We make moulded building-brick toys, and our range lacks a large motorised animal. We want a kit for a remote-control cartoon robot cat that older children build, drive and play with.

1. Volume: 20,000 kits a year, for builders aged ten and up.
2. Built and closed up, at most 500 mm long, 220 mm wide and 350 mm high, and 2.2 kg with its battery.
3. It must mate with the common brick system: 8.0 mm pitch, 3.2 mm plates, 9.6 mm bricks, 4.8 mm studs, 4.9 mm pin holes and 4.8 mm nominal cross axles. Only the battery may need a tool.
4. It stands on four legs and travels on hard indoor floors, both ways, at 0.25 m/s or more. It turns within a 1.2 m circle, measured over the feet.
5. On command the top of the head opens and a hammer stands at least 30 mm above the open rim within 1.5 s. A child holding the top shut, or leaning on it when open, must do no damage.
6. The back opens on a cannon that tilts up at least 50 degrees and stays where it is put.
7. The cannon shoots one soft-tipped dart at about 7 m/s with at most 0.05 J. It must not shoot any other stick-shaped element of the kit. EN 71-1 applies, and the dart must not be a small part.
8. Half an hour of mixed play per charge, charged from any 5 V USB-C lead. It obeys our existing 2.4 GHz handset, which is a separate product.
9. Works cost: at most 45 euros a kit, without the handset.
10. We have no painting or printing line, and can spare five minutes of handwork per kit before packing.

The designer's answer:

## What the brief loads

I plan on 1.9 kg, or 18.6 N. A cat carries its head far forward, and I estimate that 78% of the weight falls on the front feet: 14.5 N in front, 4.1 N behind. This split governs drive and steering. The legs stand 168 mm apart lengthwise.

The other loads are a hand on the head's lid, a hand on the cannon, and the head hanging from the neck. A stud holds only 3 to 5 N, so a lasting moment must go through pins or axles.

## Main choices

| Question | Chosen | Rejected, and why |
|---|---|---|
| Travel | Wheels hidden in the feet | Walking: with a 30 mm step, 0.25 m/s asks for 8 steps a second |
| Turning | Steered front feet | Skid steering: dragging the front sideways takes 14.5 × 0.6 × 168 = 1,460 N mm; the rear tyres, 76 mm apart, give 1.2 × 76 = 91 N mm |
| Rear axle | Differential | Solid axle: in the tightest turn the wheel paths differ by 76/360 = 21%, so a tyre slips and wastes scarce grip |
| Head | One motor for lid and hammer | Two motors: more cost for movements that always go together |
| End of lid travel | Slip clutch | Limit switches: they do not protect the gears from a hand |
| Back and cannon | Worked by hand | Motors: more cost under the 45 euro limit, and the brief does not ask for them |

## Driving on 22% of the weight

A 320 rpm gear motor stands over the rear axle. A 14-tooth bevel pinion turns a 28-tooth crown on the differential cage. In each rear leg three 24-tooth gears at 24 mm centres bring the drive down to a 40 mm wheel.

- Free speed: 160 rpm × π × 0.040 m = 0.335 m/s.
- Rolling drag of 1 N needs 0.02 N m at the wheels and 0.01 N m at the motor. I double that for gear friction. That is 13% of the 0.15 N m stall torque, which leaves about 0.29 m/s.
- Grip: 4.1 N × 0.6 = 2.5 N. The tyres slip long before the motor stalls.

The idler's axle passes bare over the tyre, with about 1.5 mm between them. Its head and its gear locate it, because a bush there would leave only 0.25 mm.

## Feet that steer

Each front wheel stands directly under its swivel, so driving over a bump does not twist the steering. A turntable carries the weight on its faces. Its spigot takes sideways knocks, and two barbed tongues carry the foot when the cat is lifted.

Face friction is at most 14.5 × 0.3 × 12 mm = 52 N mm, and tyre scrub about 20 N mm. On 16 mm arms that is 4.5 N in the tie rod. The servo's 8 mm crank then needs 0.036 N m of its 0.2 N m.

At 25 degrees of lock the outer front wheel runs at a radius of 427 mm. The farthest corner of the foot adds at most 58 mm, so the circle stays under 1.0 m.

## A head that opens and forgives

The motor lies in the neck. A one-start worm turns a 24-tooth gear on the crank axle. The 16 mm crank and a 52 mm link lift the lid, while a 20 and a 16-tooth gear swing the hammer 110 degrees.

- Time: 88 degrees × 24 / 1,920 degrees a second = 1.1 s, and about 1.2 s under load.
- Height: the mallet's top is 45 mm from an axle that lies 7 mm below the rim. It ends about 37 mm above the rim.
- Holding: the worm's lead is 1 in 8, so with a friction coefficient above 0.12 the lid cannot drive it back.
- Protection: the stalled motor could put about 0.7 N m on the crank axle. A ratchet with 45-degree flanks is pressed by 10 N, which friction turns into about 15 N of drive at a 6.6 mm radius. It slips at 0.1 N m, twice what lid and hammer need.

One moulded housing holds worm, clutch and hammer at their centres, because tooth forces would push separate bricks apart. A finger on the clutch hub meets this housing at both ends of the travel.

That finger also blocks the clutch when a child leans the open lid further back: 10 N at 80 mm from the hinge is 0.8 N m, which on the 16 mm lug puts at least 50 N in the link. Before release the link's eye at the lid must be changed to snap off its pin before anything breaks, though not at the pull that slips the clutch, and to press on again by hand; this is to be tested under a leaning hand.

The head, some 360 g, hangs 126 mm in front of the neck's pivot: 3.5 N × 0.126 m = 0.44 N m. On studs 16 mm apart that would be 28 N of pull. Two long frames, each pinned to a post and a strut, carry it into the chassis.

## A cannon for one dart only

The spring stores 0.06 J: it falls from 5.9 to 1.6 N over 16 mm. Dart, plunger and the moving part of the spring share it as 1.4 g to 0.8 g. The dart gets about 0.04 J, or 7 m/s.

The plunger has nothing to latch on. The trigger catches a notch in the dart itself, and the muzzle's slot is 3.0 × 6.4 mm at its narrowest. A rigid 3.2 mm rod or a 4.7 mm axle neither passes it nor cocks the gun.

Rubber rings on the trunnions hold the aim. A keel and a heel straddle a brick wall below and end the swing at 0 and 60 degrees. A hand at either stop therefore pushes across the studs and does not prise them off.

## Pieces at 28 million mouldings a year

Some 1,400 elements × 20,000 kits justify multi-cavity steel tools. With no paint line, every colour is in the plastic, and the eyes and mouth are built from black, red and yellow elements. Stock bricks and plates make up most of the cat, so the tool money goes into the few special pieces.

| Pieces | Material | Process, and what it asks |
|---|---|---|
| Bricks, plates, tiles, bows, frames | ABS | Injection moulding; 0.6 degree draft; brick walls 1.5 mm |
| Pins, cross axles, most gears | Acetal | Injection moulding; gears gated clear of the teeth |
| Worm, hammer gear, spider, cage, clutch hub and cap | PA6 | Injection moulding; nylon runs dry against acetal |
| Turntables | Acetal on ABS | Injection moulding; slides for tongues and windows |
| Tyres, dart tip | TPE | Moulded; the tip directly over the blade |
| Whiskers | PP | Extruded tube, cut to length |
| Battery box | ABS V0 | Injection moulding; two screws |
| Springs | Spring steel | Coiled, closed ends |

Bought: three brick-system motors, a 7.4 V 600 mAh pack, connectors, switch, screws and O-rings.

## Leads, building and service

One board above the cells holds radio, motor drivers and charger. Three flat leads run inside the body, and none crosses a moving joint. The box stands under the left back door, so button and charging socket are reached by opening it. Two screws give access to the pack.

The builder starts with floor and rails, then adds rear drive, front legs, neck and steering, battery box, flanks, cannon and doors. The head and the neck's cladding come last. The works weld the clutch closed and cement the muzzle, so the builder neither glues nor sets the springs inside them.

## Check against the brief

1. Volume: not shown yet; cavities and cycle times for 28 million mouldings a year must be worked out. Building at age ten: to be tried with children.
2. Size: met, about 440 × 193 × 310 mm within 500 × 220 × 350 mm. Mass: 1.9 kg estimated, to be weighed.
3. Brick system: met in the drawn sizes, with 8.0 mm pitch, 3.2 and 9.6 mm heights, 4.82 mm studs, 4.9 mm pin holes and 4.7 mm axles for the nominal 4.8 mm. Stud grip rests on 0.02 mm of interference, which demands very accurate tools; grip on common bricks is to be tested. Tools: met, only the battery box has screws.
4. Speed: 0.29 m/s calculated at 7.4 V, to be tested both ways and with the pack nearly flat. Circle: under 1.0 m calculated, to be tested, since both feet turn by the same angle and scrub a little.
5. Hammer: met, 37 mm against 30 mm. Time: 1.2 s calculated, to be tested. Hand that holds or pushes the lid shut: the clutch slips, to be tested. Hand that leans the open lid further back: not met yet, as the clutch cannot slip that way.
6. Cannon: 60 degrees against 50, met. Holding its aim: to be tested.
7. Dart: about 7 m/s and 0.04 J calculated, to be tested. Other sticks: met for rigid rods and axles by the slot; a soft whisker tube forced into it is to be tested, and must be made thicker if the gun shoots it. At 66 mm the dart is longer than the small-parts cylinder's diagonal of 65.3 mm. The rest of EN 71-1 is to be tested.
8. Half an hour allows a mean of 1.2 A; to be tested. USB-C charging: to be tested. Handset link: to be tested.
9. Cost: not costed. The 45 euro limit stays open until mouldings, tools, bought parts and handwork are priced. Hand-worked doors and cannon, one head motor and stock elements serve it.
10. No paint: met, every colour is moulded in. Handwork: to be timed.

Weak spot I accept: with so little weight on the driven wheels, the cat is for level floors and not for ramps. Still open: the six leg gears come from one acetal tool, so like runs on like, and their wear needs a test before release. If they wear too fast, the two idlers must change to PA6.

design.py (build123d, millimetres) builds the pieces and their assembly, and ends with product, the parts list, where each made piece names the folder of its shop programs. Part 1 of 4:

FILE: design.py
"""Brick-built remote-control cat: a kit of moulded elements on the 8 mm stud and pin grid.

The cat looks toward -y. Elements stand on z = 0 with their studs up, or have their bore along z.
"""

import functools
import math
from collections import Counter, defaultdict, namedtuple
from contextlib import contextmanager

from build123d import *


# The stud system (the common 8 mm brick standard)
PITCH = 8
PLATE = 3.2
BRICK = 3 * PLATE
SEAM = 0.1  # each face stands this far inside its cell
WALL = 1.5
ROOF = 1.2
DRAFT = 0.6  # degrees
CORE_DRAFT = 1  # degrees, on round cores
SOCKET = 4.8
SEAT = PLATE - ROOF  # the gripping depth, without draft
CLUTCH = 0.02  # interference of a stud, which then holds 3 to 5 N; brick tools hold 0.005 a part, far finer than general moulding
STUD, STUD_HIGH = SOCKET + CLUTCH, 1.7
LEAD_IN = 0.3
TUBE, TUBE_BORE = PITCH * math.sqrt(2) - SOCKET, 4.6  # under wide bricks
STUD_NOTCH = (1.6, 4.2)  # deep and wide, under the rim of a round corner of two studs
WEB = 1.0  # ties the posts of narrow bricks to their walls

# The pin and cross-axle system (the same standard)
HOLE, HOLE_HIGH, LAND = 4.9, 5.6, 5  # pin and cross holes grip over their land, and widen from there
RECESS, RECESS_DEEP = 6.2, 0.8
PIN_GRIP = 0.08  # interference of slit pins and tubes, which give
PIN, PIN_BORE, COLLAR = HOLE + PIN_GRIP, 3, 6
BARB, BARB_WIDE, SLIT, SLIT_LONG, SLIT_SHORT = 0.3, 3.4, 1, 6.6, 5  # a pin's slit end snaps into the far recess of its hole
BEAM_WIDE, BEAM_THICK = 7.4, PITCH - 2 * SEAM
RUNNING = 0.2
AXLE, ARM = HOLE - RUNNING, 1.8
CROSS_GRIP, KEY_PLAY = 0.06, 0.02  # a cross hole is that much tight on two tips of the axle, and that much loose on its flanks
BUSH = 7.2
ROD = 3.2

# Gears, module 1
PRESSURE = 20
ADDENDUM, DEDENDUM, THINNING = 0.8, 1.1, 0.15
BEVEL_ADDENDUM, BEVEL_DEDENDUM = 1, 1.25  # full depth, so that bevel gears stay in mesh when their thrust takes up the play
FACE = PITCH / 2 - 2 * SEAM
LEG_TEETH, SWIVEL_TEETH = 24, 28
PINION_TEETH, CROWN_TEETH, MITRE_TEETH = 14, 28, 12
CLUTCH_TEETH, CRANK_TEETH, HAMMER_TEETH = 24, 20, 16
WORM_PITCH_D, WORM_TIP_D, WORM_ROOT_D, WORM_GROOVE = 8, 9.6, 6.1, 1.85
PINION_TOE, PINION_BACK = 11.6, 15.6  # from the apex
MITRE_TOE, MITRE_BACK = 4.4, 7.4
CROWN_BACK = 10.5
CAGE_D, CAGE_SHIFT, CAGE_END = 22.4, 4, 16  # the mitre gears meet 4 beside the pinion's axis

# The head's gear housing and slip clutch
# Lid and hammer ask 0.05 N m at most. The spring presses with 10 N when the ribs ride up, so the clutch slips at 0.1 N m.
HOUSING_STUDS, HOUSING_WALL, HOUSING_ROOM = 4, 3, (19.6, 15.8)  # the room at its floor, across and along the worm
WORM_HIGH = 5 * PLATE + HOLE_HIGH
RATCHET_IN, RATCHET_OUT, RATCHET_DEEP, RATCHET_RIBS, RATCHET_GROOVES = 5.3, 7.9, 0.8, 4, 12
STOP_FINGER = 4
Spring = namedtuple("Spring", "wire outer coils free fitted")
CLUTCH_SPRING = Spring(0.8, 9.6, 3, 11.4, 7.2)
CAP_D, CAP_THICK, CAP_FLOOR = 11, 2.8, 1.6

# Wheels and turntables
# Stretched on its rim the tyre grows to 40.3. It runs 1.3 under the idler's axle at worst, and 2 beside gear and frame.
TYRE_D, RIM_D, RIM_BEAD, TYRE_STRETCH, TYRE_WIDE, HUB_WIDE = 40, 30, 0.25, 0.4, 8, 11.8
SWIVEL_FACE, SWIVEL_THICK, STATOR_D = 59, 4.2, 24  # the turntable's halves meet 59 above the floor
SPIGOT_D, SPIGOT_DEEP, CUP_D, CUP_DEEP = 11, 10, 15.2, 16.2  # the fixed half reaches into the turning one
TONGUE_WIDE, TONGUE_LONG, TONGUE_BARB, BARB_DEEP, CUP_WINDOW = 3, 8, 0.5, 8, 8.2  # and snaps into its two windows
STAND_OFF = PITCH / 2

# Curved elements: height, run of the curve, lip at the thin end
HEAD_BOW = (4 * PLATE, 4 * PITCH, 3.6)
TOE_BOW = (BRICK, 4 * PITCH, 2.4)
BACK_BOW = (BRICK, 6 * PITCH, 1.6)
END_CAP = (8 * PLATE, 9 * PLATE, 1)
EAR = (8 * PLATE, 8 * PLATE, 1)
SHIN_BOW = (2 * PLATE, 2 * PITCH, 2.4)
SLOPE_LIP, SLOPE_INSET = 1.9, 1.4
NECK_TOP, NECK_SIDE = (39.8, 20, BRICK, 22, 16), (30.4, 14, 2 * PLATE, 17, 9)  # wide, crown, high, long, shoulder
CHEST_DEEP, CHEST_RADIUS, CHEST_WALL, CHEST_POCKET = 20.3, 22, 1.8, 12
EYE_D, PUPIL_D = 3 * PITCH - 2 * SEAM, 12
BALL_D, BALL_HALF = 21, 10
WHISKER_LONG, WHISKER_SWEEP, WHISKER_RISES = 81, 20, (3, 0)
HOLDER_WIDE, HOLDER_LONG, HOLDER_HIGH, HOLDER_FLOOR = 5.2, 14, 6, 4
KNUCKLE_DROP, DOOR_DROP = 0.8, 1.6  # the axes of lid and doors, under the plates that carry their eyes
FLUTES, FLUTE_D, FLUTE_DEEP = 5, 3, 0.5
MALLET_D, MALLET_LONG, MALLET_NECK = 14, 16, 14

# The cannon, along its barrel from the trunnions
# Cocked, the spring presses with 6 N; it gives the dart 0.04 J and 7 m/s. Only the dart's notch latches, so no other rod cocks it.
BARREL_D, BARREL_BORE, BARREL_LONG, BREECH = 12.6, 9.4, 64, 4
MUZZLE_OUT, MUZZLE_D, MUZZLE_KEY = 4, 15, 2
STROKE, OVERTRAVEL, PISTON_D, PISTON_LONG, SPRING_FLOOR = 16, 1.2, 8, 4, 2
CANNON_SPRING, TRIGGER_SPRING = Spring(0.6, 7.6, 14, 36, 14), Spring(0.3, 4, 5, 9, 5.6)
TRIGGER_AT, TRIGGER_HIGH, TRIGGER_TURN = 17.6, 10.2, 8  # its pad lies over the trunnions, so that firing leaves the aim alone
NOTCH_AT, NOTCH_LONG, CATCH, HOOK = 34, 3, 1.4, 25  # the notch is undercut, so that the dart pulls along the line to the trigger's axle
JOURNAL, RING_CORD = 4.6, 1  # an O-ring on each journal is squeezed by a fifth in the recess of its brick
DART_LONG, BLADE = 66, (2.6, 6)  # too long for the small-parts cylinder of EN 71-1
TIP_D, TIP_LONG, TIP_GRIP = 9, 10, 6
LINTEL_DROP = 2 * PLATE + HOLE_HIGH  # down to the top of the lintel, whose two faces end the barrel's swing
KEEL_DEEP, KEEL_THICK = 19, 2.4  # below the trunnions, with the barrel stowed
HEEL_DEEP, HEEL_LONG = 14.6, 16  # below the trunnions, with the barrel raised; behind them

# Bought motors: across, long, deep
LARGE_MOTOR, MEDIUM_MOTOR, SERVO = (24, 32, 56), (24, 24, 48), (24, 40, 56)
OUTPUT_D = 7.4

# The battery box
BOX_STUDS = (8, 4)
BOX_I, BOX_J, BOX_N = 3.5, 13.5, 13  # on two pillars beside the cannon, so that button and charging socket lie just under the left door
TRAY_HIGH, BOX_LID_HIGH = 8 * PLATE, 2 * PLATE
PACK = (44, 25.5, 12.5)  # two cells 602540 and their protection board
BOARD, BOARD_THICK, BOARD_HIGH = (58, 27), 1.6, 24.4
BOSS_AT, BOSS_D, SCREW_D, PILOT_D, POST_AT = (26.5, 3), 5.4, 2.2, 1.75, (27, -11.5)
MOTOR_SOCKETS = [(x, 10) for x in (-18, -6, 6, 18)]
CHARGE_SOCKET, BUTTON_AT, LAMPS, PACK_SOCKET = (-21.5, -8.5), (-2.5, -8.5), [(-13, -11), (-9, -11)], (20.5, 2.5)
SOCKET_WINDOW, CHARGE_WINDOW, SWITCH_WINDOW = (10.6, 5.6), (9.6, 3.8), (6.4, 6.4)
SOCKET_BODY, SOCKET_FLOOR, PLUG_BODY = (9.9, 4.5, 6), 1.15, (8.8, 3.4, 6.85)
PACK_SOCKET_BODY, PACK_MOUTH, PACK_PLUG, PACK_PLUG_OUT, PACK_PITCH = (11.5, 9.9, 6.1), 9.2, (7.75, 8.2, 4.1), 2.5, 2.5  # JST XH
USB_SHELL, USB_MOUTH, USB_TONGUE = (8.94, 3.16, 7.5), (8.34, 2.56, 6.2), (6.69, 0.7, 4.45)  # USB Type-C
SWITCH_BODY, SWITCH_KEY, SWITCH_STEM, SWITCH_HIGH, SWITCH_TRAVEL = (5.8, 5.8, 5.5), 3, (2.5, 2, 2), 10, 1.8
BUTTON_D, BUTTON_HIGH = 8, 3.5
LEAD_THICK, WIRE_THICK = 2, 1.2

# Where things stand, in studs (i across, j back) and in plates (n) or holes (k) up
FLANK_Z = 31 * PLATE
FLANK = 6
LAST = 22
FRONT_LEG, REAR_LEG, TRACK = 1, 22, 4
WHEEL_K, IDLER_K, SHAFT_K, TIE_K, BRACE_K, ANCHOR_K = 2, 5, 8, 9, 11, 13
FOOT_GAP = 1.6
FINS = (1, 4, 7)
HINGE_J, HINGE_STUDS, BAR_STUDS = 11, 9, 6  # the middle and the length of a door's hinge, and the bar between its knuckles
CROSS_WALLS = (9, 19)
SERVO_J, STEERING_ARM = 5, 2
CHEST_J = -1
CHASSIS_RUNGS, RAIL_LONG = (0, 4, 7), 16
NECK_PIVOT, STRUT_FOOT, NECK_LENGTH, NECK_END, STRUT = (0, 19), (1, 15), 16, 19, 3
LID_HINGE = (5, 5.6)
# The crank stops 29 degrees short of dead centre, so that 2 N on the open lid slips the clutch and the link takes 13 N at most.
LID_CRANK, LID_LUG, LID_LINK = 2, 2, 6.5
CRANK_AXLE, MESH = Vector(0, -1, 2), 117  # from the worm's axis, and the heading from there to the hammer's axle
HAMMER_AXLE = CRANK_AXLE + Vector(0, (CRANK_TEETH + HAMMER_TEETH) / 2 / PITCH, 0).rotate(Axis.X, MESH)

# Ranges, degrees
LOCK, CRANK_TURN, DOOR_TURN, CANNON_TURN = 25, 88, 90, 60

X, Y, Z = Vector(1, 0, 0), Vector(0, 1, 0), Vector(0, 0, 1)
ON_BASE = (Align.CENTER, Align.CENTER, Align.MIN)


# ---------------------------------------------------------------- features that the elements share


def marked(part, studs=(), seats=(), pin=None, holes=(), axle=None, crosses=(), barbed=False):
    """Notes where an element grips others: studs in seats, a pin's length in holes, an axle's length in cross holes."""
    part.studs, part.seats = list(studs), list(seats)
    part.shanks = [(sort, span, barbed) for sort, span in (("pin", pin), ("axle", axle)) if span]
    part.bores = [("pin", p) for p in holes] + [("axle", p) for p in crosses]
    return part


def cells(nx, ny, z=0.0, x=0.0):
    return [(x + (a - (nx - 1) / 2) * PITCH, (b - (ny - 1) / 2) * PITCH, z) for a in range(nx) for b in range(ny)]


def span(studs):
    return studs * PITCH - 2 * SEAM


def lean(high, angle=DRAFT):
    return high * math.tan(math.radians(angle))


def turned(*points):
    """A solid turned about z from its (radius, z) outline."""
    with BuildPart() as part:
        with BuildSketch(Plane.XZ):
            with BuildLine():
                Polyline(*points, close=True)
            make_face()
        revolve(axis=Axis.Z)
    return part.part


def drafted(length, width, high):
    with BuildPart() as part:
        with BuildSketch():
            Rectangle(length, width)
        extrude(amount=high, taper=DRAFT)
    return part.part


@functools.cache
def stud():
    """Its root is sunk in the face that carries it."""
    return turned((0, -0.5), (STUD / 2, -0.5), (STUD / 2, STUD_HIGH - LEAD_IN), (STUD / 2 - LEAD_IN, STUD_HIGH), (0, STUD_HIGH))


@functools.cache
def socket(across=SOCKET, deep=SEAT):
    """It grips on four flats, along lines, as the walls of a brick do; between them it is clear."""
    with BuildPart() as part:
        Box(across, across, deep, align=ON_BASE)
        Box(across + 2 * SEAM, across + 2 * SEAM, deep, rotation=(0, 0, 45), align=ON_BASE, mode=Mode.INTERSECT)
    return part.part


def coil(spring):
    outer, inner = spring.outer / 2, spring.outer / 2 - spring.wire
    return marked(turned((inner, 0), (outer, 0), (outer, spring.fitted), (inner, spring.fitted)))


@functools.cache
def pin_hole(long=PITCH, recesses=(1, -1), land=LAND):
    """A pin hole along z, with a lead-in and the recesses that take a pin's collar."""
    r, floor = HOLE / 2, long / 2 - SEAM - RECESS_DEEP
    mouth = [(r, land / 2), (r + LEAD_IN / 2, floor), (RECESS / 2, floor), (RECESS / 2 + lean(RECESS_DEEP, 2 * CORE_DRAFT), long / 2)]
    ends = [[(x, s * z) for x, z in (mouth if s in recesses else [(r, long / 2)])] for s in (-1, 1)]
    return turned((0, -long / 2), *ends[0][::-1], *ends[1], (0, long / 2))


def cross_section(diameter, arm):
    with BuildSketch() as section:
        Rectangle(2 * diameter, arm)
        Rectangle(arm, 2 * diameter)
        Circle(diameter / 2, mode=Mode.INTERSECT)
    return section.sketch


@functools.cache
def cross_hole(long=PITCH):
    """Its middle grips two opposite tips of the axle and is clear of the other two, so that a bush springs oval and slides at 9 N."""
    arm, flare = ARM + KEY_PLAY, (long - LAND) / 2

    def bar(across):
        with BuildPart() as slot:
            with Locations(Location((0, 0, long / 2), (180, 0, 0))):
                add(drafted(2 * across, arm + 2 * lean(flare), flare))
            with Locations((0, 0, LAND / 2)):
                Cone(across / 2, across / 2 + lean(flare, CORE_DRAFT), flare, align=ON_BASE, mode=Mode.INTERSECT)
            mirror(about=Plane.XY)
            with BuildSketch():
                Rectangle(2 * across, arm)
                Circle(across / 2, mode=Mode.INTERSECT)
            extrude(amount=LAND / 2, both=True)
        return slot.part

    with BuildPart() as hole:
        add(bar(AXLE - CROSS_GRIP))
        add(bar(AXLE + SEAM), rotation=(0, 0, 90))
    return hole.part


@functools.cache
def blind_cross_hole(deep):
    """It opens at z = 0, and grips just above its floor, which stops the axle."""
    with BuildPart() as hole:
        with Locations((0, 0, LAND / 2 - deep)):
            add(cross_hole(2 * deep))
        with Locations((0, 0, -deep)):
            Box(PITCH, PITCH, deep + SEAM, align=ON_BASE, mode=Mode.INTERSECT)
    return hole.part


@functools.cache
def hollow(nx, ny, deep):
    """The room under a brick: its walls and its tubes, or posts, grip the studs below."""
    length, width, more = (nx - 1) * PITCH + SOCKET, (ny - 1) * PITCH + SOCKET, lean(deep + 1 - SEAT, CORE_DRAFT)
    with BuildPart() as room:
        Box(length, width, SEAT, align=ON_BASE)
        if deep > SEAT + SEAM:
            with Locations((0, 0, SEAT)):
                add(drafted(length, width, deep - SEAT))
        with GridLocations(PITCH, PITCH, max(nx - 1, 1), max(ny - 1, 1)):
            if min(nx, ny) > 1:
                outer, inner = TUBE / 2, TUBE_BORE / 2
                add(turned((inner, 0), (outer, 0), (outer, SEAT), (outer + more, deep + 1), (inner - more, deep + 1), (inner, SEAT)), mode=Mode.SUBTRACT)
            elif max(nx, ny) > 1:
                post = (PITCH - SOCKET) / 2
                add(turned((0, 0), (post, 0), (post, SEAT), (post + more, deep + 1), (0, deep + 1)), mode=Mode.SUBTRACT)
                with Locations(Location((0, 0, deep + 1), (180, 0, 90 * (ny > 1)))):
                    add(drafted(WEB + 2 * lean(deep), PITCH, deep + 1), mode=Mode.SUBTRACT)
    return room.part


# ---------------------------------------------------------------- studded elements


@functools.cache
def brick(nx, ny, plates, top=True, side=(), below=False):
    """A brick, plate or tile. side: the heights of studs on its +x face. below: solid, with studs underneath too."""
    high = plates * PLATE
    above = cells(nx, ny, high) if top is True else [(x, y, high) for x, y in top or ()]
    beside = [(PITCH / 2, y, z) for _, y, _ in cells(1, ny) for z in side]
    with BuildPart() as part:
        add(drafted(span(nx), span(ny), high))
        if below:
            with Locations(*cells(nx, ny)):
                add(stud(), rotation=(180, 0, 0))
        else:
            add(hollow(nx, ny, high - ROOF), mode=Mode.SUBTRACT)
        for spots, rotation in ((above, (0, 0, 0)), (beside, (0, 90, 0))):
            if spots:
                with Locations(*spots):
                    add(stud(), rotation=rotation)
    return marked(part.part, above + beside + cells(nx, ny) * below, cells(nx, ny) * (not below))


@functools.cache
def holed_brick(ny, cross=False):
    """A brick with a pin hole, or a cross hole, along x under each stud."""
    spots = cells(1, ny, HOLE_HIGH)
    with BuildPart() as part:
        add(drafted(span(1), span(ny), BRICK))
        add(hollow(1, ny, SEAT), mode=Mode.SUBTRACT)
        with Locations(*spots):
            add(cross_hole() if cross else pin_hole(), rotation=(0, 90, 0), mode=Mode.SUBTRACT)
        with Locations(*cells(1, ny, BRICK)):
            add(stud())
    return marked(part.part, cells(1, ny, BRICK), cells(1, ny), holes=spots * (not cross), crosses=spots * cross)


def bow_side(nx, high, run, lip, inset):
    """The side view of a curved element whose thin end points to +x."""
    radius = (run**2 + (high - lip) ** 2) / (2 * (high - lip))
    crest, back, sweep = nx * PITCH / 2 - run, -nx * PITCH / 2 - 1, math.asin(run / radius)
    end = (crest + (radius - inset) * math.sin(sweep), high - radius + (radius - inset) * math.cos(sweep))
    with BuildSketch(Plane.XZ) as side:
        with BuildLine():
            RadiusArc((crest, high - inset), end, radius - inset)
            Polyline(end, (end[0], -1), (back, -1), (back, high - inset), (crest, high - inset))
        make_face()
    return side.sketch


def slope_side(nx, high, start, inset):
    """The side view of a slope that falls over its last stud toward +x, where it ends start short of the cell."""
    tip, back = nx * PITCH / 2 - start, -nx * PITCH / 2 - 1
    fall = (high - SLOPE_LIP) / (PITCH - start)
    lip = SLOPE_LIP - inset * (math.hypot(1, fall) - fall)
    with BuildSketch(Plane.XZ) as side:
        with BuildLine():
            Polyline((tip - inset, -1), (tip - inset - lean(SLOPE_LIP), lip), (nx * PITCH / 2 - PITCH - inset / 3, high - inset), (back, high - inset), (back, -1), close=True)
        make_face()
    return side.sketch


def profiled(nx, ny, high, outside, inside, rooms, studs=(), step=0):
    """A drafted block cut to a side view, and hollowed to a smaller one. rooms: (studs long, middle, floor) of each hollow."""
    with BuildPart() as room:
        for long, x, z in rooms:
            with Locations((x, 0, z)):
                add(hollow(long, ny, high - z))
        extrude(inside, ny * PITCH, both=True, mode=Mode.INTERSECT)
    with BuildPart() as part:
        add(drafted(span(nx), span(ny), high + 1))
        extrude(outside, ny * PITCH, both=True, mode=Mode.INTERSECT)
        if step:
            with Locations((-nx * PITCH / 2, 0, 0)):
                add(drafted(nx * PITCH + 2 * SEAM, (ny + 1) * PITCH, step), mode=Mode.SUBTRACT)
        add(room.part, mode=Mode.SUBTRACT)
        if studs:
            with Locations(*studs):
                add(stud())
    return marked(part.part, studs, [seat for long, x, z in rooms for seat in cells(long, ny, z, x)])


@functools.cache
def bow(nx, ny, curve, bare=0, step=0, stud_on_top=False):
    """A curved slope. bare: its thin end is too low for a stud. step: its thick half sits that much higher."""
    quarter = nx * PITCH / 4
    rooms = [(nx // 2, -quarter, step), (nx // 2, quarter, 0)] if step else [(nx - bare, -bare * PITCH / 2, 0)]
    studs = cells(1, ny, curve[0], -(nx - 1) * PITCH / 2) * stud_on_top
    return profiled(nx, ny, curve[0], bow_side(nx, *curve, 0), bow_side(nx, *curve, ROOF), rooms, studs, step)


@functools.cache
def slope(nx, ny, plates):
    high, start = plates * PLATE, SLOPE_INSET * (nx > 1)
    studs = cells(1, ny, high, -PITCH / 2) * (nx > 1)
    return profiled(nx, ny, high, slope_side(nx, high, start, 0), slope_side(nx, high, start, ROOF if nx > 1 else WEB), [(nx, 0, 0)], studs)


def quarter_plan(outer, inner=0.0, edge=SEAM):
    """A quarter disc or ring round the origin, in the first quadrant."""
    with BuildSketch() as plan:
        Circle(outer)
        if inner:
            Circle(inner, mode=Mode.SUBTRACT)
        with Locations((edge, edge)):
            Rectangle(outer, outer, align=Align.MIN, mode=Mode.INTERSECT)
    return plan.sketch


def polygon_plan(*points):
    with BuildSketch() as plan:
        with BuildLine():
            Polyline(*points, close=True)
        make_face()
    return plan.sketch


def stud_notch(size):
    """Under the middle of a round corner of that many studs, where the rim would meet a stud."""
    deep, wide = STUD_NOTCH
    with BuildPart() as notch:
        with Locations(Rot(Z=45) * Pos(size * PITCH - SEAM, 0, 0)):
            Box(2 * (deep + SEAM), wide * size / 2, SEAT, align=ON_BASE)
    return notch.part


def outlined(plan, seats, studs=(), notch=None):
    """A plate or tile of any outline, with a socket for each stud under it."""
    seats, studs = [(x, y, 0) for x, y in seats], [(x, y, PLATE) for x, y in studs]
    with BuildPart() as part:
        extrude(plan, PLATE, dir=Z, taper=DRAFT)
        with Locations(*seats):
            add(socket(), mode=Mode.SUBTRACT)
        if notch:
            add(stud_notch(notch), mode=Mode.SUBTRACT)
        if studs:
            with Locations(*studs):
                add(stud())
    return marked(part.part, studs, seats)


def ring_spots(size):
    """The studs that lie wholly in the outermost ring of a quarter circle of that many studs."""
    far, near, diagonal = (size - 0.5) * PITCH, PITCH / 2, (size - 1.5) * PITCH
    return [(near, near)] if size == 1 else [(far, near), (near, far)] + [(diagonal, diagonal)] * (size == 4)


@functools.cache
def quarter_round(studded):
    spots = ring_spots(1) + ring_spots(2)
    return outlined(quarter_plan(2 * PITCH - SEAM), spots, spots * studded, notch=2)


@functools.cache
def ring_tile(size):
    return outlined(quarter_plan(size * PITCH - SEAM, (size - 1) * PITCH + SEAM), ring_spots(size), notch=size if size <= 2 else None)


@functools.cache
def corner_plate(size, radius):
    """A square plate with one round corner; the origin is that corner's centre."""
    back = (radius - size) * PITCH + SEAM
    with BuildSketch() as plan:
        with Locations((back, back)):
            Rectangle(span(size), span(size), align=Align.MIN)
        fillet(plan.vertices().sort_by(Axis((0, 0, 0), (1, 1, 0)))[-1], radius * PITCH - SEAM)
    steps = [(a + 0.5) * PITCH for a in range(radius - size, radius)]
    spots = [(x, y) for x in steps for y in steps if min(x, y) < 0] + [spot for ring in range(1, radius + 1) for spot in ring_spots(ring)]
    return outlined(plan.sketch, spots, spots, notch=radius if radius == 2 else None)


@functools.cache
def ring_brick(size):
    """A quarter ring, one brick high."""
    outer, spots = size * PITCH - SEAM, ring_spots(size)
    seat_radius = math.hypot(*spots[0])
    with BuildPart() as part:
        extrude(quarter_plan(outer, outer - PITCH + RECESS_DEEP + SEAM), BRICK, dir=Z, taper=DRAFT)
        extrude(quarter_plan(outer - WALL, seat_radius - SOCKET / 2 - SEAM / 4, WALL + SEAM), BRICK - ROOF, dir=Z, taper=DRAFT, mode=Mode.SUBTRACT)
        with Locations(*spots):
            add(socket(), mode=Mode.SUBTRACT)
        with Locations(*[(x, y, BRICK) for x, y in spots]):
            add(stud())
        if size == 2:
            add(stud_notch(size), mode=Mode.SUBTRACT)
    return marked(part.part, [(x, y, BRICK) for x, y in spots], [(x, y, 0) for x, y in spots])


@functools.cache
def wedge_plate(hand):
    """Three studs long; its upper edge follows the belly."""
    half, low, tall, short = span(3) / 2, -span(1) / 2, 1.3 * PITCH, PITCH / 2 - SEAM
    spots = [(x, 0) for x, _, _ in cells(3, 1)]
    return outlined(polygon_plan((-half, low), (half, low), (half, short if hand > 0 else tall), (-half, tall if hand > 0 else short)), spots, spots)


def neck_wedge(wide, crown, high, long, shoulder, seats):
    """Half of one side of the neck's barrel: full at x = 0, it falls in facets toward +x, and narrows from its shoulder on."""

    def facets(inset):
        base, top, end, crest = wide / 2 - inset, crown / 2 - inset / 2, long - inset, high - inset
        plan = polygon_plan((SEAM + inset, -base), (shoulder - inset / 2, -base), (end, -base / 2), (end, base / 2), (shoulder - inset / 2, base), (SEAM + inset, base))
        eave = PLATE + SEAM * 2 - inset
        with BuildPart() as solid:
            extrude(plan, crest + 1, dir=Z, taper=DRAFT)
            extrude(Plane.YZ * polygon_plan((-wide, -1), (wide, -1), (base, eave), (top, crest), (-top, crest), (-base, eave)), wide, both=True, mode=Mode.INTERSECT)
            extrude(Plane.XZ * polygon_plan((-1, -1), (end + 1, -1), (end + 1, eave), (end / 4, crest + SEAM), (-1, crest + SEAM)), wide, both=True, mode=Mode.INTERSECT)
        return solid.part

    with BuildPart() as room:
        add(facets(WALL + SEAM))
        with Locations(*seats):
            r, more = SOCKET / 2, lean(high, CORE_DRAFT)
            add(turned((r - SEAM, 0), (r + ROOF, 0), (r + ROOF + more, high), (r - SEAM - more, high)), mode=Mode.SUBTRACT)
    with BuildPart() as part:
        add(facets(0))
        add(room.part, mode=Mode.SUBTRACT)
        with Locations(*seats):
            add(socket(), mode=Mode.SUBTRACT)
    return marked(part.part, seats=[(x, y, 0) for x, y in seats])


# ---------------------------------------------------------------- beams, pins, axles


def two_way(plan, thick=BEAM_THICK):
    """A plan raised to both sides of z = 0, with draft from there."""
    with BuildPart() as part:
        extrude(plan, thick / 2, dir=Z, taper=DRAFT)
        mirror(about=Plane.XY)
    return part.part


def slot_plan(start, end, wide=BEAM_WIDE):
    start, end = Vector(start), Vector(end)
    with BuildSketch() as plan:
        with Locations((start + end) / 2):
            SlotCenterToCenter((end - start).length, wide, rotation=math.degrees(math.atan2(end.Y - start.Y, end.X - start.X)))
    return plan.sketch


@functools.cache
def beam(pattern, pitch=PITCH):
    """A beam along +x from its first hole: o is a pin hole, + a cross hole, - a pin hole along y."""
    spots = {sign: [(k * pitch, 0, 0) for k, s in enumerate(pattern) if s == sign] for sign in "o+-"}
    with BuildPart() as part:
        add(two_way(slot_plan((0, 0), ((len(pattern) - 1) * pitch, 0))))
        for sign, cutter, rotation in (("o", pin_hole(), (0, 0, 0)), ("+", cross_hole(), (0, 0, 0)), ("-", pin_hole(), (90, 0, 0))):
            if spots[sign]:
                with Locations(*spots[sign]):
                    add(cutter, rotation=rotation, mode=Mode.SUBTRACT)
    return marked(part.part, holes=spots["o"] + spots["-"], crosses=spots["+"])


def frame_rungs(long):
    return sorted({*range(0, long, 3), long - 1})


def frame_side_holes(long):
    return [k * PITCH for k in range(2, long - 1, 3)]


@functools.cache
def frame(long, rungs=None):
    """A ladder frame three holes wide, along +x from its first rung. With the usual rungs, the rails are holed along y before each."""
    rungs, sideways = (rungs, []) if rungs else (frame_rungs(long), frame_side_holes(long))
    holes = [(k * PITCH, y, 0) for k in range(long) for y in (-PITCH, 0, PITCH) if (y or k in rungs) and k * PITCH not in sideways]
    with BuildSketch() as plan:
        with Locations(((long - 1) * PITCH / 2, 0)):
            RectangleRounded((long - 1) * PITCH + BEAM_WIDE, 2 * PITCH + BEAM_WIDE, BEAM_WIDE / 2)
    with BuildPart() as part:
        add(two_way(plan.sketch))
        for a, b in zip(rungs, rungs[1:]):
            with Locations(*[Location(((a + b) * PITCH / 2, 0, s * BEAM_THICK / 2), (90 + 90 * s, 0, 0)) for s in (1, -1)]):
                add(drafted((b - a) * PITCH - BEAM_WIDE, 2 * PITCH - BEAM_WIDE, BEAM_THICK / 2), mode=Mode.SUBTRACT)
        with Locations(*holes):
            add(pin_hole(), mode=Mode.SUBTRACT)
        for x in sideways:
            with Locations(*[Location((x, s * PITCH, 0), (-90 * s, 0, 0)) for s in (1, -1)]):
                add(pin_hole(PITCH, (1,)), mode=Mode.SUBTRACT)
    return marked(part.part, holes=holes + [(x, s * PITCH, 0) for x in sideways for s in (1, -1)])


def pin_end(z, way):
    """The outline of a pin's tip at z, from its outside to its bore."""
    return [(PIN / 2, z - way * LEAD_IN), (PIN / 2 - LEAD_IN / 2, z), (PIN_BORE / 2, z)]


def slit(z, long):
    """It runs through a pin along x, with its middle at z, and makes a spring of each half."""
    with BuildPart() as cut:
        with BuildSketch(Plane.YZ):
            with Locations((0, z)):
                SlotOverall(long, SLIT, rotation=90)
        extrude(amount=COLLAR, both=True)
    return cut.part


def barb(z, way):
    """The lip behind a pin's tip at z. Both of its flanks are ramps, so that the pin also comes out by hand."""
    r, root, crest = PIN / 2, RECESS_DEEP, HOLE / 2 + BARB
    with BuildPart() as lip:
        add(turned(*[(x, z - way * back) for x, back in ((r - LEAD_IN, root), (r, root), (crest, root - LEAD_IN), (crest, root / 2), (r - LEAD_IN, SEAM / 2))]))
        Box(BARB_WIDE, COLLAR, 6 * PITCH, mode=Mode.INTERSECT)
    return lip.part


@functools.cache
def friction_pin(long):
    """A hollow pin with its collar at z = 0: one hole's length below it, the rest above."""
    low, top, collar = -PITCH + SEAM, (long - 1) * PITCH - SEAM, RECESS_DEEP
    with BuildPart() as part:
        add(turned(*pin_end(low, -1)[::-1], (PIN / 2, -collar), (COLLAR / 2, -collar), (COLLAR / 2, collar), (PIN / 2, collar), *pin_end(top, 1)))
        for tip, way in ((low, -1), (top, 1)):
            add(barb(tip, way))
            add(slit(tip, 2 * SLIT_LONG), mode=Mode.SUBTRACT)
        if long > 2:
            add(slit(PITCH / 2, SLIT_SHORT), mode=Mode.SUBTRACT)
    return marked(part.part, pin=(low, top), barbed=True)


@functools.cache
def stud_pin(stand_off):
    """A slit pin below z = 0 that ends in a hollow stud, stand_off above."""
    low, top = -PITCH + SEAM, stand_off + STUD_HIGH
    head = [(COLLAR / 2, stand_off), (STUD / 2, stand_off), (STUD / 2, top - LEAD_IN), (STUD / 2 - LEAD_IN / 3, top), (PIN_BORE / 2, top)]
    with BuildPart() as part:
        add(turned(*pin_end(low, -1)[::-1], (PIN / 2, -RECESS_DEEP - SEAM / 2), (COLLAR / 2, -RECESS_DEEP - SEAM / 2), *head))
        add(slit(low, 2 * SLIT_SHORT), mode=Mode.SUBTRACT)
    return marked(part.part, [(0, 0, stand_off)], pin=(low, 0))


@functools.cache
def axle(long, stop=False):
    """A cross axle about the origin; its stop is a head at the +z end that lies in a hole's recess."""
    half, r = span(long) / 2, AXLE / 2
    with BuildPart() as part:
        extrude(cross_section(AXLE, ARM), half, both=True)
        for s in (-1,) if stop else (-1, 1):
            add(turned((r - 2 * LEAD_IN, s * half), (r + LEAD_IN, s * half), (r + LEAD_IN, s * (half - 3 * LEAD_IN))), mode=Mode.SUBTRACT)
        if stop:
            with Locations((0, 0, half - RECESS_DEEP + SEAM)):
                Cylinder(COLLAR / 2, RECESS_DEEP, align=ON_BASE)
    return marked(part.part, axle=(-half, half))


@functools.cache
def bush(studs):
    half = span(studs) / 2
    rim = [(BUSH / 2 - lean(half) - LEAD_IN, half), (BUSH / 2 - lean(half), half - LEAD_IN)]
    with BuildPart() as part:
        add(turned((0, half), *rim, (BUSH / 2, 0), *[(r, -z) for r, z in rim[::-1]], (0, -half)))
        add(cross_hole(max(studs, 1) * PITCH), mode=Mode.SUBTRACT)
    return marked(part.part, crosses=[(0, 0, s * half / 2) for s in (-1, 1)])


# ---------------------------------------------------------------- gears


def toothed(teeth, cone=0.0, height=1.0):
    """An involute outline with a tooth on +x. With a pitch cone's angle: the section of a bevel gear, height from its apex."""
    spread = math.cos(cone)
    pitch = teeth / 2 / spread
    addendum, dedendum = (BEVEL_ADDENDUM, BEVEL_DEDENDUM) if cone else (ADDENDUM, DEDENDUM)
    base, root, tip = pitch * math.cos(math.radians(PRESSURE)), pitch - dedendum, pitch + addendum
    start = max(base, root)

    def involute(r):
        angle = math.acos(min(base / r, 1))
        return math.tan(angle) - angle

    def point(r, tooth, side):
        turn = 2 * math.pi * tooth / teeth + side * ((math.pi / 2 - THINNING) / (2 * pitch) + involute(pitch) - involute(r)) / spread
        radius = height * math.tan(cone + math.atan((r - pitch) * math.sin(cone) / (teeth / 2))) if cone else r
        return (radius * math.cos(turn), radius * math.sin(turn))

    with BuildSketch() as outline:
        with BuildLine():
            for k in range(teeth):
                for side in (-1, 1):
                    ThreePointArc(*[point(r, k, side) for r in (start, (start + tip) / 2, tip)])
                Line(point(tip, k, -1), point(tip, k, 1))
                gap = [point(start, k, 1), point(root, k, 1), point(root, k + 1, -1), point(start, k + 1, -1)]
                Polyline(*(gap if start > root else gap[1:3]))
        make_face()
    return outline.sketch


@functools.cache
def spur_gear(teeth):
    with BuildPart() as part:
        extrude(toothed(teeth), FACE / 2, both=True)
        add(cross_hole(), mode=Mode.SUBTRACT)
        if teeth >= LEG_TEETH:
            with GridLocations(PITCH + WEB, PITCH + WEB, 2, 2):
                Cylinder(HOLE / 2, FACE, mode=Mode.SUBTRACT)
    return marked(part.part, crosses=[(0, 0, 0)])


def bevel_teeth(teeth, mate, toe, back):
    """A bevel gear's toothed cone between two heights above its apex at the origin, cut to its tip circle."""
    cone = math.atan2(teeth, mate)
    with BuildPart() as part:
        loft([Pos(0, 0, h) * toothed(teeth, cone, h) for h in (toe, back)], ruled=True)
        Cylinder(teeth / 2 + BEVEL_ADDENDUM * math.cos(cone) + SEAM, back, align=ON_BASE, mode=Mode.INTERSECT)
    return part.part


@functools.cache
def bevel_gear(teeth, mate, toe, back, keyed=True):
    with BuildPart() as part:
        add(bevel_teeth(teeth, mate, toe, back))
        with Locations((0, 0, back)):
            if keyed:
                add(cross_hole(2 * PITCH), mode=Mode.SUBTRACT)
            else:
                Cylinder(HOLE / 2, 2 * PITCH, mode=Mode.SUBTRACT)
    return marked(part.part, crosses=[(0, 0, (toe + back) / 2)] * keyed)


# ---------------------------------------------------------------- bought motors


@functools.cache
def motor_case(size, side_holes=(), face_holes=()):
    """The case lies under its face at z = 0, and reaches one and a half studs to +y of the output."""
    across, long, deep = size
    with BuildPart() as part:
        with BuildSketch():
            with Locations((0, (across - long) / 2)):
                RectangleRounded(across - 2 * SEAM, long - 2 * SEAM, PITCH / 2 if side_holes else PITCH)
        extrude(amount=-deep + 2 * SEAM)
        Cylinder(OUTPUT_D / 2 + SEAM, 2 * PITCH + 2 * SEAM, mode=Mode.SUBTRACT)
        holes = [(s * PITCH, y, z) for y, z in side_holes for s in (1, -1)]
        if holes:
            with Locations(*[Location(p, (0, math.copysign(90, p[0]), 0)) for p in holes]):
                add(pin_hole(), mode=Mode.SUBTRACT)
        ends = [(x, 0, SEAM - PITCH / 2) for x in face_holes]
        if ends:
            with Locations(*ends):
                add(pin_hole(), mode=Mode.SUBTRACT)
    return marked(part.part, holes=holes + ends)


@functools.cache
def motor_output():
    with BuildPart() as part:
        with Locations((0, 0, -PITCH / 2)):
            Cylinder(OUTPUT_D / 2, PITCH)
            add(cross_hole(), mode=Mode.SUBTRACT)
    return marked(part.part, crosses=[(0, 0, -PITCH / 2)])


# ---------------------------------------------------------------- the elements of the kit


def make_axle_2():
    return axle(2)


def make_axle_3():
    return axle(3)


def make_axle_4():
    return axle(4)


def make_axle_5():
    return axle(5)


def make_axle_6():
    return axle(6)


def make_axle_9():
    return axle(9)


def make_axle_10():
    return axle(10)


def make_axle_11():
    return axle(11)


def make_axle_18():
    return axle(18)


def make_axle_block():
    return beam("+-+")


def make_axle_brick():
    return holed_brick(1, cross=True)


def make_back_bow_1x6():
    return bow(6, 1, BACK_BOW, bare=1)


def make_back_bow_2x6():
    return bow(6, 2, BACK_BOW, bare=1)


def make_beam_3():
    return beam("ooo")


def make_beam_4():
    return beam("oooo")


def make_beam_6():
    return beam("oooooo")


def make_brick_1x1():
    return brick(1, 1, 3)


def make_brick_1x2():
    return brick(2, 1, 3)


def make_brick_1x3():
    return brick(3, 1, 3)


def make_brick_1x4():
    return brick(4, 1, 3)


def make_brick_1x6():
    return brick(6, 1, 3)


def make_brick_1x8():
    return brick(8, 1, 3)


def make_brick_2x3():
    return brick(3, 2, 3)


def make_brick_2x4():
    return brick(4, 2, 3)


def make_bush():
    return bush(1)


def make_chassis_frame():
    return frame(CHASSIS_RUNGS[-1] + 1, CHASSIS_RUNGS)


def make_chin_slope():
    return slope(2, 3, 2)


def make_corner_plate_3x3():
    return corner_plate(3, 2)


def make_corner_plate_6x6():
    return corner_plate(6, 4)


def make_crank_2():
    return beam("++")


def make_crank_3():
    return beam("+oo")


def make_crown_slope():
    return slope(2, 3, 3)


def make_double_plate_1x3():
    return brick(3, 1, 1, below=True)


def make_double_plate_3x3():
    return brick(3, 3, 1, below=True)


def make_ear():
    return bow(4, 1, EAR, stud_on_top=True)


def make_end_cap():
    return bow(5, 1, END_CAP)


def make_frame_3x4():
    return frame(4)


def make_frame_3x6():
    return frame(6)


def make_frame_3x7():
    return frame(7)


def make_frame_3x13():
    return frame(13)


def make_frame_3x19():
    return frame(19)


def make_gear_16():
    return spur_gear(HAMMER_TEETH)


def make_gear_20():
    return spur_gear(CRANK_TEETH)


def make_gear_24():
    return spur_gear(LEG_TEETH)


def make_half_bush():
    return bush(0.5)


def make_head_bow_1x4():
    return bow(4, 1, HEAD_BOW)


def make_head_bow_2x4():
    return bow(4, 2, HEAD_BOW)


def make_holed_brick_1x1():
    return holed_brick(1)


def make_holed_brick_1x2():
    return holed_brick(2)


def make_holed_brick_1x3():
    return holed_brick(3)


def make_holed_brick_1x16():
    return holed_brick(16)


def make_joiner():
    return bush(2)


def make_jumper_3x3():
    return brick(3, 3, 1, top=((0, 0),))


def make_link_4():
    return beam("+oo+")


def make_link_7():
    """Seven holes, evenly spread over the length that the lid asks"""
    return beam("+ooooo+", LID_LINK * PITCH / 6)


def make_long_stud_pin():
    return stud_pin(STAND_OFF)


def make_neck_wedge_side():
    return neck_wedge(*NECK_SIDE, [(PITCH / 2, y * PITCH) for y in (1, 0, -1)])


def make_neck_wedge_top():
    return neck_wedge(*NECK_TOP, [(x * PITCH, y * PITCH) for x in (0.5, 1.5) for y in (2, -2)])


def make_pin_2():
    return friction_pin(2)


def make_pin_3():
    return friction_pin(3)


def make_pin_block():
    return beam("o-o")


def make_pinion():
    return bevel_gear(PINION_TEETH, CROWN_TEETH, PINION_TOE, PINION_BACK)


def make_plate_1x1():
    return brick(1, 1, 1)


def make_plate_1x2():
    return brick(2, 1, 1)


def make_plate_1x3():
    return brick(3, 1, 1)


def make_plate_1x4():
    return brick(4, 1, 1)


def make_plate_1x5():
    return brick(5, 1, 1)


def make_plate_1x6():
    return brick(6, 1, 1)


def make_plate_1x8():
    return brick(8, 1, 1)


def make_plate_2x2():
    return brick(2, 2, 1)


def make_plate_2x3():
    return brick(3, 2, 1)


def make_plate_2x4():
    return brick(4, 2, 1)


def make_plate_2x6():
    return brick(6, 2, 1)


def make_plate_2x8():
    return brick(8, 2, 1)


def make_plate_3x3():
    return brick(3, 3, 1)


def make_plate_4x8():
    return brick(8, 4, 1)


def make_quarter_plate():
    return quarter_round(True)


def make_quarter_tile():
    return quarter_round(False)


def make_quarter_tile_1x1():
    return ring_tile(1)


def make_ring_brick_2x2():
    return ring_brick(2)


def make_ring_brick_4x4():
    return ring_brick(4)


def make_ring_tile_2x2():
    return ring_tile(2)


def make_ring_tile_3x3():
    return ring_tile(3)


def make_ring_tile_4x4():
    return ring_tile(4)


def make_side_brick_1x1():
    return brick(1, 1, 3, side=(HOLE_HIGH,))


def make_side_brick_1x2():
    return brick(1, 2, 3, side=(HOLE_HIGH,))


def make_side_gear():
    return bevel_gear(MITRE_TEETH, MITRE_TEETH, MITRE_TOE, MITRE_BACK)


def make_slope_1x2():
    return slope(1, 2, 2)


def make_slope_1x3():
    return slope(1, 3, 2)


def make_spider_gear():
    return bevel_gear(MITRE_TEETH, MITRE_TEETH, MITRE_TOE, MITRE_BACK, keyed=False)


def make_stop_axle():
    return axle(2, stop=True)


def make_stop_axle_4():
    return axle(4, stop=True)


def make_stud_pin():
    return stud_pin(0)


def make_tall_brick_1x4():
    return brick(4, 1, 9)


def make_tall_side_brick_1x1():
    return brick(1, 1, 5, side=(0.5 * PITCH, 1.5 * PITCH))


def make_tall_side_brick_1x2():
    return brick(1, 2, 5, side=(0.5 * PITCH, 1.5 * PITCH))


def make_tile_1x1():
    return brick(1, 1, 1, top=False)


def make_tile_1x2():
    return brick(2, 1, 1, top=False)


def make_tile_1x3():
    return brick(3, 1, 1, top=False)


def make_tile_1x4():
    return brick(4, 1, 1, top=False)


def make_tile_1x6():
    return brick(6, 1, 1, top=False)


def make_tile_2x2():
    return brick(2, 2, 1, top=False)


def make_tile_2x3():
    return brick(3, 2, 1, top=False)


def make_tile_2x4():
    return brick(4, 2, 1, top=False)


def make_toe_bow_1x4():
    return bow(4, 1, TOE_BOW, step=PLATE)


def make_toe_bow_2x4():
    return bow(4, 2, TOE_BOW, step=PLATE)


def make_wedge_plate_left():
    return wedge_plate(1)


def make_wedge_plate_right():
    return wedge_plate(-1)


def make_large_motor():
    return motor_case(LARGE_MOTOR, side_holes=((PITCH, -FACE), (-PITCH, -FACE)))


def make_large_motor_output():
    return motor_output()


def make_medium_motor():
    return motor_case(MEDIUM_MOTOR, face_holes=(PITCH, -PITCH))


def make_medium_motor_output():
    return motor_output()


def make_servo():
    return motor_case(SERVO, side_holes=((-PITCH, -1.5 * PITCH), (-2 * PITCH, -1.5 * PITCH)))


def make_servo_output():
    return motor_output()


def make_shin_bow():
    """Half of a shin's curve. Two meet at the crest, where they are open, on a plate three studs wide."""
    return profiled(2, 2, SHIN_BOW[0], bow_side(2, *SHIN_BOW, 0), bow_side(2, *SHIN_BOW, ROOF), [(2, -PITCH / 2, 0)])


def make_sleeve():
    """A round brick: a stud's socket below, a plain pin hole above."""
    r, floor = BEAM_WIDE / 2, BRICK - PITCH
    with BuildPart() as part:
        Cone(r, r - lean(BRICK), BRICK, align=ON_BASE)
        add(socket(SOCKET, floor), mode=Mode.SUBTRACT)
        add(turned((0, floor), (HOLE / 2, floor), (HOLE / 2, floor + LAND), (HOLE / 2 + LEAD_IN / 2, BRICK), (0, BRICK)), mode=Mode.SUBTRACT)
    return marked(part.part, seats=[(0, 0, 0)], holes=[(0, 0, floor + PITCH / 2)])


def make_lip_tile():
    top, bottom, half = span(3) / 2, PITCH - SEAM, span(1) / 2
    plan = polygon_plan((-top, half), (-top, half - WALL), (-bottom, -half), (bottom, -half), (top, half - WALL), (top, half))
    return outlined(plan, [(-PITCH / 2, 0), (PITCH / 2, 0)])


def make_pupil():
    with BuildSketch() as plan:
        Circle(PUPIL_D / 2)
    return outlined(plan.sketch, [(0, 0)])


def make_eye():
    """A disc two plates high; the pupil sits flush in its recess."""
    r, well, high, slant = EYE_D / 2, PUPIL_D / 2 + SEAM, 2 * PLATE, lean(2 * PLATE)
    outside = [(r, 0), (r - slant, high), (well + slant, high), (well, PLATE), (0, PLATE)]
    inside = [(0, SEAT), (SOCKET / 2, SEAT), (SOCKET / 2, 0), (SOCKET / 2 + ROOF, 0), (SOCKET / 2 + ROOF, SEAT)]
    inside += [(well + ROOF, SEAT), (well + ROOF + slant, high - ROOF), (r - WALL - slant, high - ROOF), (r - WALL, 0)]
    with BuildPart() as part:
        add(turned(*outside, *inside))
        add(socket(), mode=Mode.SUBTRACT)
        with Locations((0, 0, PLATE)):
            add(stud())
    return marked(part.part, [(0, 0, PLATE)], [(0, 0, 0)])


HOLDER_ARM = Location((0, -LEAD_IN, HOLDER_HIGH), (0, 90 - WHISKER_SWEEP, 0))


def make_whisker_post():
    """A tile with a cheek, whose pin carries a whisker holder."""
    with BuildPart() as part:
        add(brick(1, 1, 1, top=False))
        with Locations((0, (span(1) - WALL - SEAM) / 2, SEAT)):
            add(drafted(HOLDER_WIDE, WALL, HOLDER_HIGH + HOLDER_WIDE / 2 - SEAT))
        with Locations((0, 0, HOLDER_HIGH)):
            Cylinder(ROD / 2, HOLDER_WIDE + 2 * LEAD_IN, rotation=(90, 0, 0))
    return marked(part.part, seats=[(0, 0, 0)])


def make_whisker_holder():
    """An eye at the origin, tight on the post's pin, and a socket along z for a 3.2 rod."""
    with BuildPart() as part:
        with BuildSketch(Plane.XZ):
            Circle(HOLDER_WIDE / 2)
            Rectangle(HOLDER_WIDE, HOLDER_LONG, align=(Align.CENTER, Align.MIN))
        extrude(amount=HOLDER_WIDE / 2, both=True)
        with Locations((0, 0, HOLDER_FLOOR), Location((0, HOLDER_LONG / 2, 0), (90, 0, 0))):
            add(socket(ROD - PIN_GRIP, HOLDER_LONG), mode=Mode.SUBTRACT)
    return marked(part.part)


def make_whisker():
    with BuildPart() as part:
        with BuildSketch():
            Circle(ROD / 2)
            Circle(ROD / 4, mode=Mode.SUBTRACT)
        extrude(amount=WHISKER_LONG)
    return marked(part.part)


def make_ball_half():
    r, boss, inner = BALL_D / 2, BUSH / 2, BALL_D / 2 - WALL
    top = math.sqrt(inner**2 - boss**2)
    with BuildPart() as part:
        with BuildSketch(Plane.XZ):
            with BuildLine():
                RadiusArc((math.sqrt(r**2 - BALL_HALF**2), BALL_HALF), (r, 0), r)
                Line((r, 0), (inner, 0))
                RadiusArc((inner, 0), (boss, top), -inner)
                Polyline((boss, top), (boss - lean(top), 0), (0, 0), (0, BALL_HALF), (math.sqrt(r**2 - BALL_HALF**2), BALL_HALF))
            make_face()
        revolve(axis=Axis.Z)
        add(cross_hole(BALL_D), mode=Mode.SUBTRACT)
    return marked(part.part, crosses=[(0, 0, BALL_HALF / 2)])


CHEST_PINS = [(s * i * PITCH, 0) for s in (1, -1) for i in (2, 3, 4)]
CHEST_HOLES = [(i * PITCH, 2 * PITCH) for i in (-3, -1, 1, 3)]

def make_chest_panel():
    """A curved shell, eleven studs wide: four holes along its upper edge, and two pockets of three below. Its back lies on z = 0."""
    top, centre = 2.5 * PITCH - SEAM, (1.5 * PITCH, CHEST_DEEP - CHEST_RADIUS)

    def shell(inset):
        r = CHEST_RADIUS - inset
        with BuildSketch(Plane.YZ) as side:
            with BuildLine():
                RadiusArc((centre[0] - r, centre[1]), (centre[0], centre[1] + r), r)
                Polyline((centre[0], centre[1] + r), (top + 1, centre[1] + r), (top + 1, centre[1]), (centre[0] - r, centre[1]))
            make_face()
        with BuildPart() as solid:
            add(drafted(span(11) - 2 * inset, 2 * (top - inset), CHEST_DEEP + 1))
            extrude(side.sketch, span(11), both=True, mode=Mode.INTERSECT)
        return solid.part

    pockets = [(s * 3 * PITCH, 0) for s in (1, -1)]
    with BuildPart() as room:
        add(shell(CHEST_WALL))
        for x, y in pockets:
            extrude(slot_plan((x - PITCH, y), (x + PITCH, y), RECESS + 2 * ROOF), CHEST_POCKET, taper=-DRAFT, mode=Mode.SUBTRACT)
            with Locations(Location((x, y, CHEST_DEEP + 1), (180, 0, 0))):
                add(drafted(3 * PITCH + 2 * CHEST_WALL, PITCH + 2 * CHEST_WALL, CHEST_DEEP + 1 - CHEST_POCKET + CHEST_WALL), mode=Mode.SUBTRACT)
        with Locations(*[(x, y, CHEST_DEEP - PITCH) for x, y in CHEST_HOLES]):
            Cone(BUSH / 2, BUSH / 2 + lean(PITCH), PITCH, align=ON_BASE, mode=Mode.SUBTRACT)
    with BuildPart() as part:
        add(shell(0))
        add(room.part, mode=Mode.SUBTRACT)
        with Locations(*[Location((x, y, CHEST_DEEP + 1), (180, 0, 0)) for x, y in pockets]):
            add(drafted(3 * PITCH, PITCH, CHEST_DEEP + 1 - CHEST_POCKET), mode=Mode.SUBTRACT)
        for x, y in CHEST_PINS:
            if (x, y) in pockets:
                with Locations((x, y, CHEST_POCKET / 2)):
                    add(cross_hole(CHEST_POCKET), mode=Mode.SUBTRACT)
            else:
                with Locations((x, y, PITCH / 2)):
                    add(pin_hole(), mode=Mode.SUBTRACT)
                with Locations((x, y, PITCH - RECESS_DEEP)):
                    Cone(RECESS / 2 + SEAM / 2, RECESS / 2 + SEAM, CHEST_POCKET - PITCH + RECESS_DEEP, align=ON_BASE, mode=Mode.SUBTRACT)
        with Locations(*[(x, y, CHEST_DEEP - PITCH / 2) for x, y in CHEST_HOLES]):
            r, floor = HOLE / 2, PITCH / 2 - RECESS_DEEP
            recess = [(RECESS / 2, floor), (RECESS / 2 + SEAM, PITCH / 2), (0, PITCH / 2)]
            add(turned((0, -PITCH / 2), (r, -PITCH / 2), (r + lean(PITCH, CORE_DRAFT), floor), *recess), mode=Mode.SUBTRACT)
    return marked(part.part, holes=[(x, y, PITCH / 2) for x, y in CHEST_PINS if (x, y) not in pockets])


def make_hinge_brick():
    """One stud square, round on top, with a cross hole along x."""
    with BuildPart() as part:
        add(drafted(span(1), BEAM_WIDE + lean(2 * HOLE_HIGH) - SEAM, BRICK))
        extrude(Plane.YZ * slot_plan((0, -PITCH), (0, HOLE_HIGH), BEAM_WIDE + SEAM), PITCH, both=True, mode=Mode.INTERSECT)
        add(socket(), mode=Mode.SUBTRACT)
        with Locations((0, 0, HOLE_HIGH)):
            add(cross_hole(), rotation=(0, 90, 0), mode=Mode.SUBTRACT)
    return marked(part.part, seats=[(0, 0, 0)], crosses=[(0, 0, HOLE_HIGH)])


HINGE_EYE = (1.5 * PITCH, 0, PLATE + HOLE_HIGH)


def make_hinge_tile():
    """A tile of four with a cross-holed eye on its +x end; three of its studs hold it against the lid's link"""
    x, _, high = HINGE_EYE
    with BuildPart() as eye:
        with Locations((x, 0, SEAT + SEAM)):
            add(drafted(BEAM_WIDE + SEAM, BEAM_THICK - SEAM, high + PITCH / 2))
        extrude(Plane.XZ * slot_plan((x, 0), (x, high), BEAM_WIDE + SEAM), PITCH, both=True, mode=Mode.INTERSECT)
    with BuildPart() as part:
        add(brick(4, 1, 1, top=False))
        add(eye.part)
        with Locations(HINGE_EYE):
            add(cross_hole(), rotation=(90, 0, 0), mode=Mode.SUBTRACT)
    return marked(part.part, seats=cells(4, 1), crosses=[HINGE_EYE])


KNUCKLE = (1.5 * PITCH, 0, -KNUCKLE_DROP)


def make_knuckle_plate():
    """A plate of two with a hinge eye beyond its +x end."""
    with BuildPart() as part:
        add(brick(2, 1, 1))
        with Locations(KNUCKLE):
            Cylinder(BEAM_WIDE / 2, BEAM_THICK - 2 * SEAM, rotation=(90, 0, 0))
        with Locations((PITCH + WEB / 2, 0, 0)):
            Box(PLATE, BEAM_THICK - 2 * SEAM, BEAM_WIDE / 2 - KNUCKLE_DROP - WEB / 2, align=ON_BASE)
        with Locations(KNUCKLE):
            add(pin_hole(), rotation=(90, 0, 0), mode=Mode.SUBTRACT)
    return marked(part.part, cells(2, 1, PLATE), cells(2, 1))


BAR_AXIS = BRICK - DOOR_DROP
BAR_HOLE = 1.5 * PITCH
DOOR_EYES = [(1.5 * PITCH, s * (BAR_STUDS + 1) * PITCH / 2, -DOOR_DROP) for s in (1, -1)]


def hinge_bar(hand):
    """The fixed half of a door's hinge, along x. It stands on nine studs of the flank, and its tab on two of the cross wall.
    The open door's knuckles lie flat on its two sills. Tab and sills are"""
    long, half, tab, r = span(HINGE_STUDS) / 2, span(1) / 2, (CROSS_WALLS[0] - HINGE_J) * PITCH, (BEAM_WIDE + SEAM) / 2
    end, far = span(BAR_STUDS) / 2, half + 2 * PITCH
    outline = [(-long, -half), (long, -half), (long, half), (tab + half, half), (tab + half, far), (tab - half, far), (tab - half, half), (-long, half)]
    on_tab = [(tab, hand * k * PITCH) for k in (1, 2)]
    base = outlined(polygon_plan(*[(x, hand * y) for x, y in outline][::hand]), [(x, 0) for x, _, _ in cells(HINGE_STUDS, 1)] + on_tab, on_tab)
    with BuildPart() as bar:
        with Locations((0, 0, SEAT + SEAM)):
            add(drafted(2 * end, 2 * r + lean(BAR_AXIS), BAR_AXIS + r))
        extrude(Plane.YZ * slot_plan((0, 0), (0, BAR_AXIS), 2 * r + SEAM), end, both=True, mode=Mode.INTERSECT)
        with Locations(*[(x, -hand * (r + FLUTE_D / 2 - FLUTE_DEEP), PLATE) for x, _, _ in cells(FLUTES, 1)]):
            Cone(FLUTE_D / 2, FLUTE_D / 2 + lean(BRICK), BRICK, align=ON_BASE, mode=Mode.SUBTRACT)
    with BuildPart() as part:
        add(base)
        add(bar.part)
        with Locations(*[(y - math.copysign(SEAM * 2, y), 0, SEAT + SEAM) for _, y, _ in DOOR_EYES]):
            Box(PITCH, 2 * r - SEAM, BAR_AXIS - half - SEAT - SEAM, align=ON_BASE)
        with Locations(*[Location((s * end, 0, BAR_AXIS), (0, 90 * s, 0)) for s in (1, -1)]):
            add(blind_cross_hole(BAR_HOLE), mode=Mode.SUBTRACT)
        with Locations(*cells(BAR_STUDS - 3, 1, SEAT)):
            Cone(SOCKET / 2 - SEAM, SOCKET / 2 - SEAM - lean(BAR_AXIS, CORE_DRAFT), BAR_AXIS - WALL / 3, align=ON_BASE, mode=Mode.SUBTRACT)
    return marked(part.part, base.studs, base.seats, crosses=[(s * (end - BAR_HOLE + LAND / 2), 0, BAR_AXIS) for s in (1, -1)])


def make_hinge_bar_left():
    return hinge_bar(1)


def make_hinge_bar_right():
    return hinge_bar(-1)


def make_hinge_leaf():
    """A plate of the door with two knuckles on its +x side; their square shoulders are the door's stop."""
    wide = BEAM_THICK - 2 * SEAM
    with BuildPart() as part:
        add(brick(2, HINGE_STUDS, 1))
        with Locations(*DOOR_EYES):
            Cylinder(BEAM_WIDE / 2, wide - 2 * SEAM, rotation=(90, 0, 0))
            add(drafted(span(1), wide, PLATE + DOOR_DROP))
        with Locations(*[(PITCH, y, 0) for _, y, _ in DOOR_EYES]):
            Box(ROOF, wide - 2 * SEAM, PLATE, align=ON_BASE)
        with Locations(*[Location(eye, (-math.copysign(90, eye[1]), 0, 0)) for eye in DOOR_EYES]):
            add(pin_hole(PITCH, (1,)), mode=Mode.SUBTRACT)
    return marked(part.part, cells(2, HINGE_STUDS, PLATE), cells(2, HINGE_STUDS))


def make_tie_rod():
    """A beam between the steering arms, with a slot across its middle for the servo's crank pin"""
    ends = [(s * TRACK * PITCH, 0, 0) for s in (1, -1)]
    slot = ((0, 0), (0, 1.75 * PITCH))
    with BuildPart() as part:
        add(two_way(slot_plan(*ends)))
        add(two_way(slot_plan(*slot, BEAM_WIDE + 2 * WEB)))
        for s in (1, -1):
            extrude(Pos(0, 0, s * PITCH / 2) * slot_plan(*slot, HOLE + 2 * lean(PITCH / 2)), PITCH / 2, dir=Z * -s, taper=DRAFT, mode=Mode.SUBTRACT)
        with Locations(*[(s * i * PITCH, 0, 0) for s in (1, -1) for i in range(1, TRACK)]):
            add(pin_hole(), mode=Mode.SUBTRACT)
        with Locations(*ends):
            add(cross_hole(), mode=Mode.SUBTRACT)
    return marked(part.part, crosses=ends)


STATOR_HOLES = [(0, s * PITCH, (SHAFT_K + 0.5) * PITCH - SWIVEL_FACE) for s in (1, -1)]
ROTOR_HOLES = [(s * PITCH / 2, t * PITCH, (IDLER_K + 0.5) * PITCH - SWIVEL_FACE) for s in (1, -1) for t in (1, -1)]
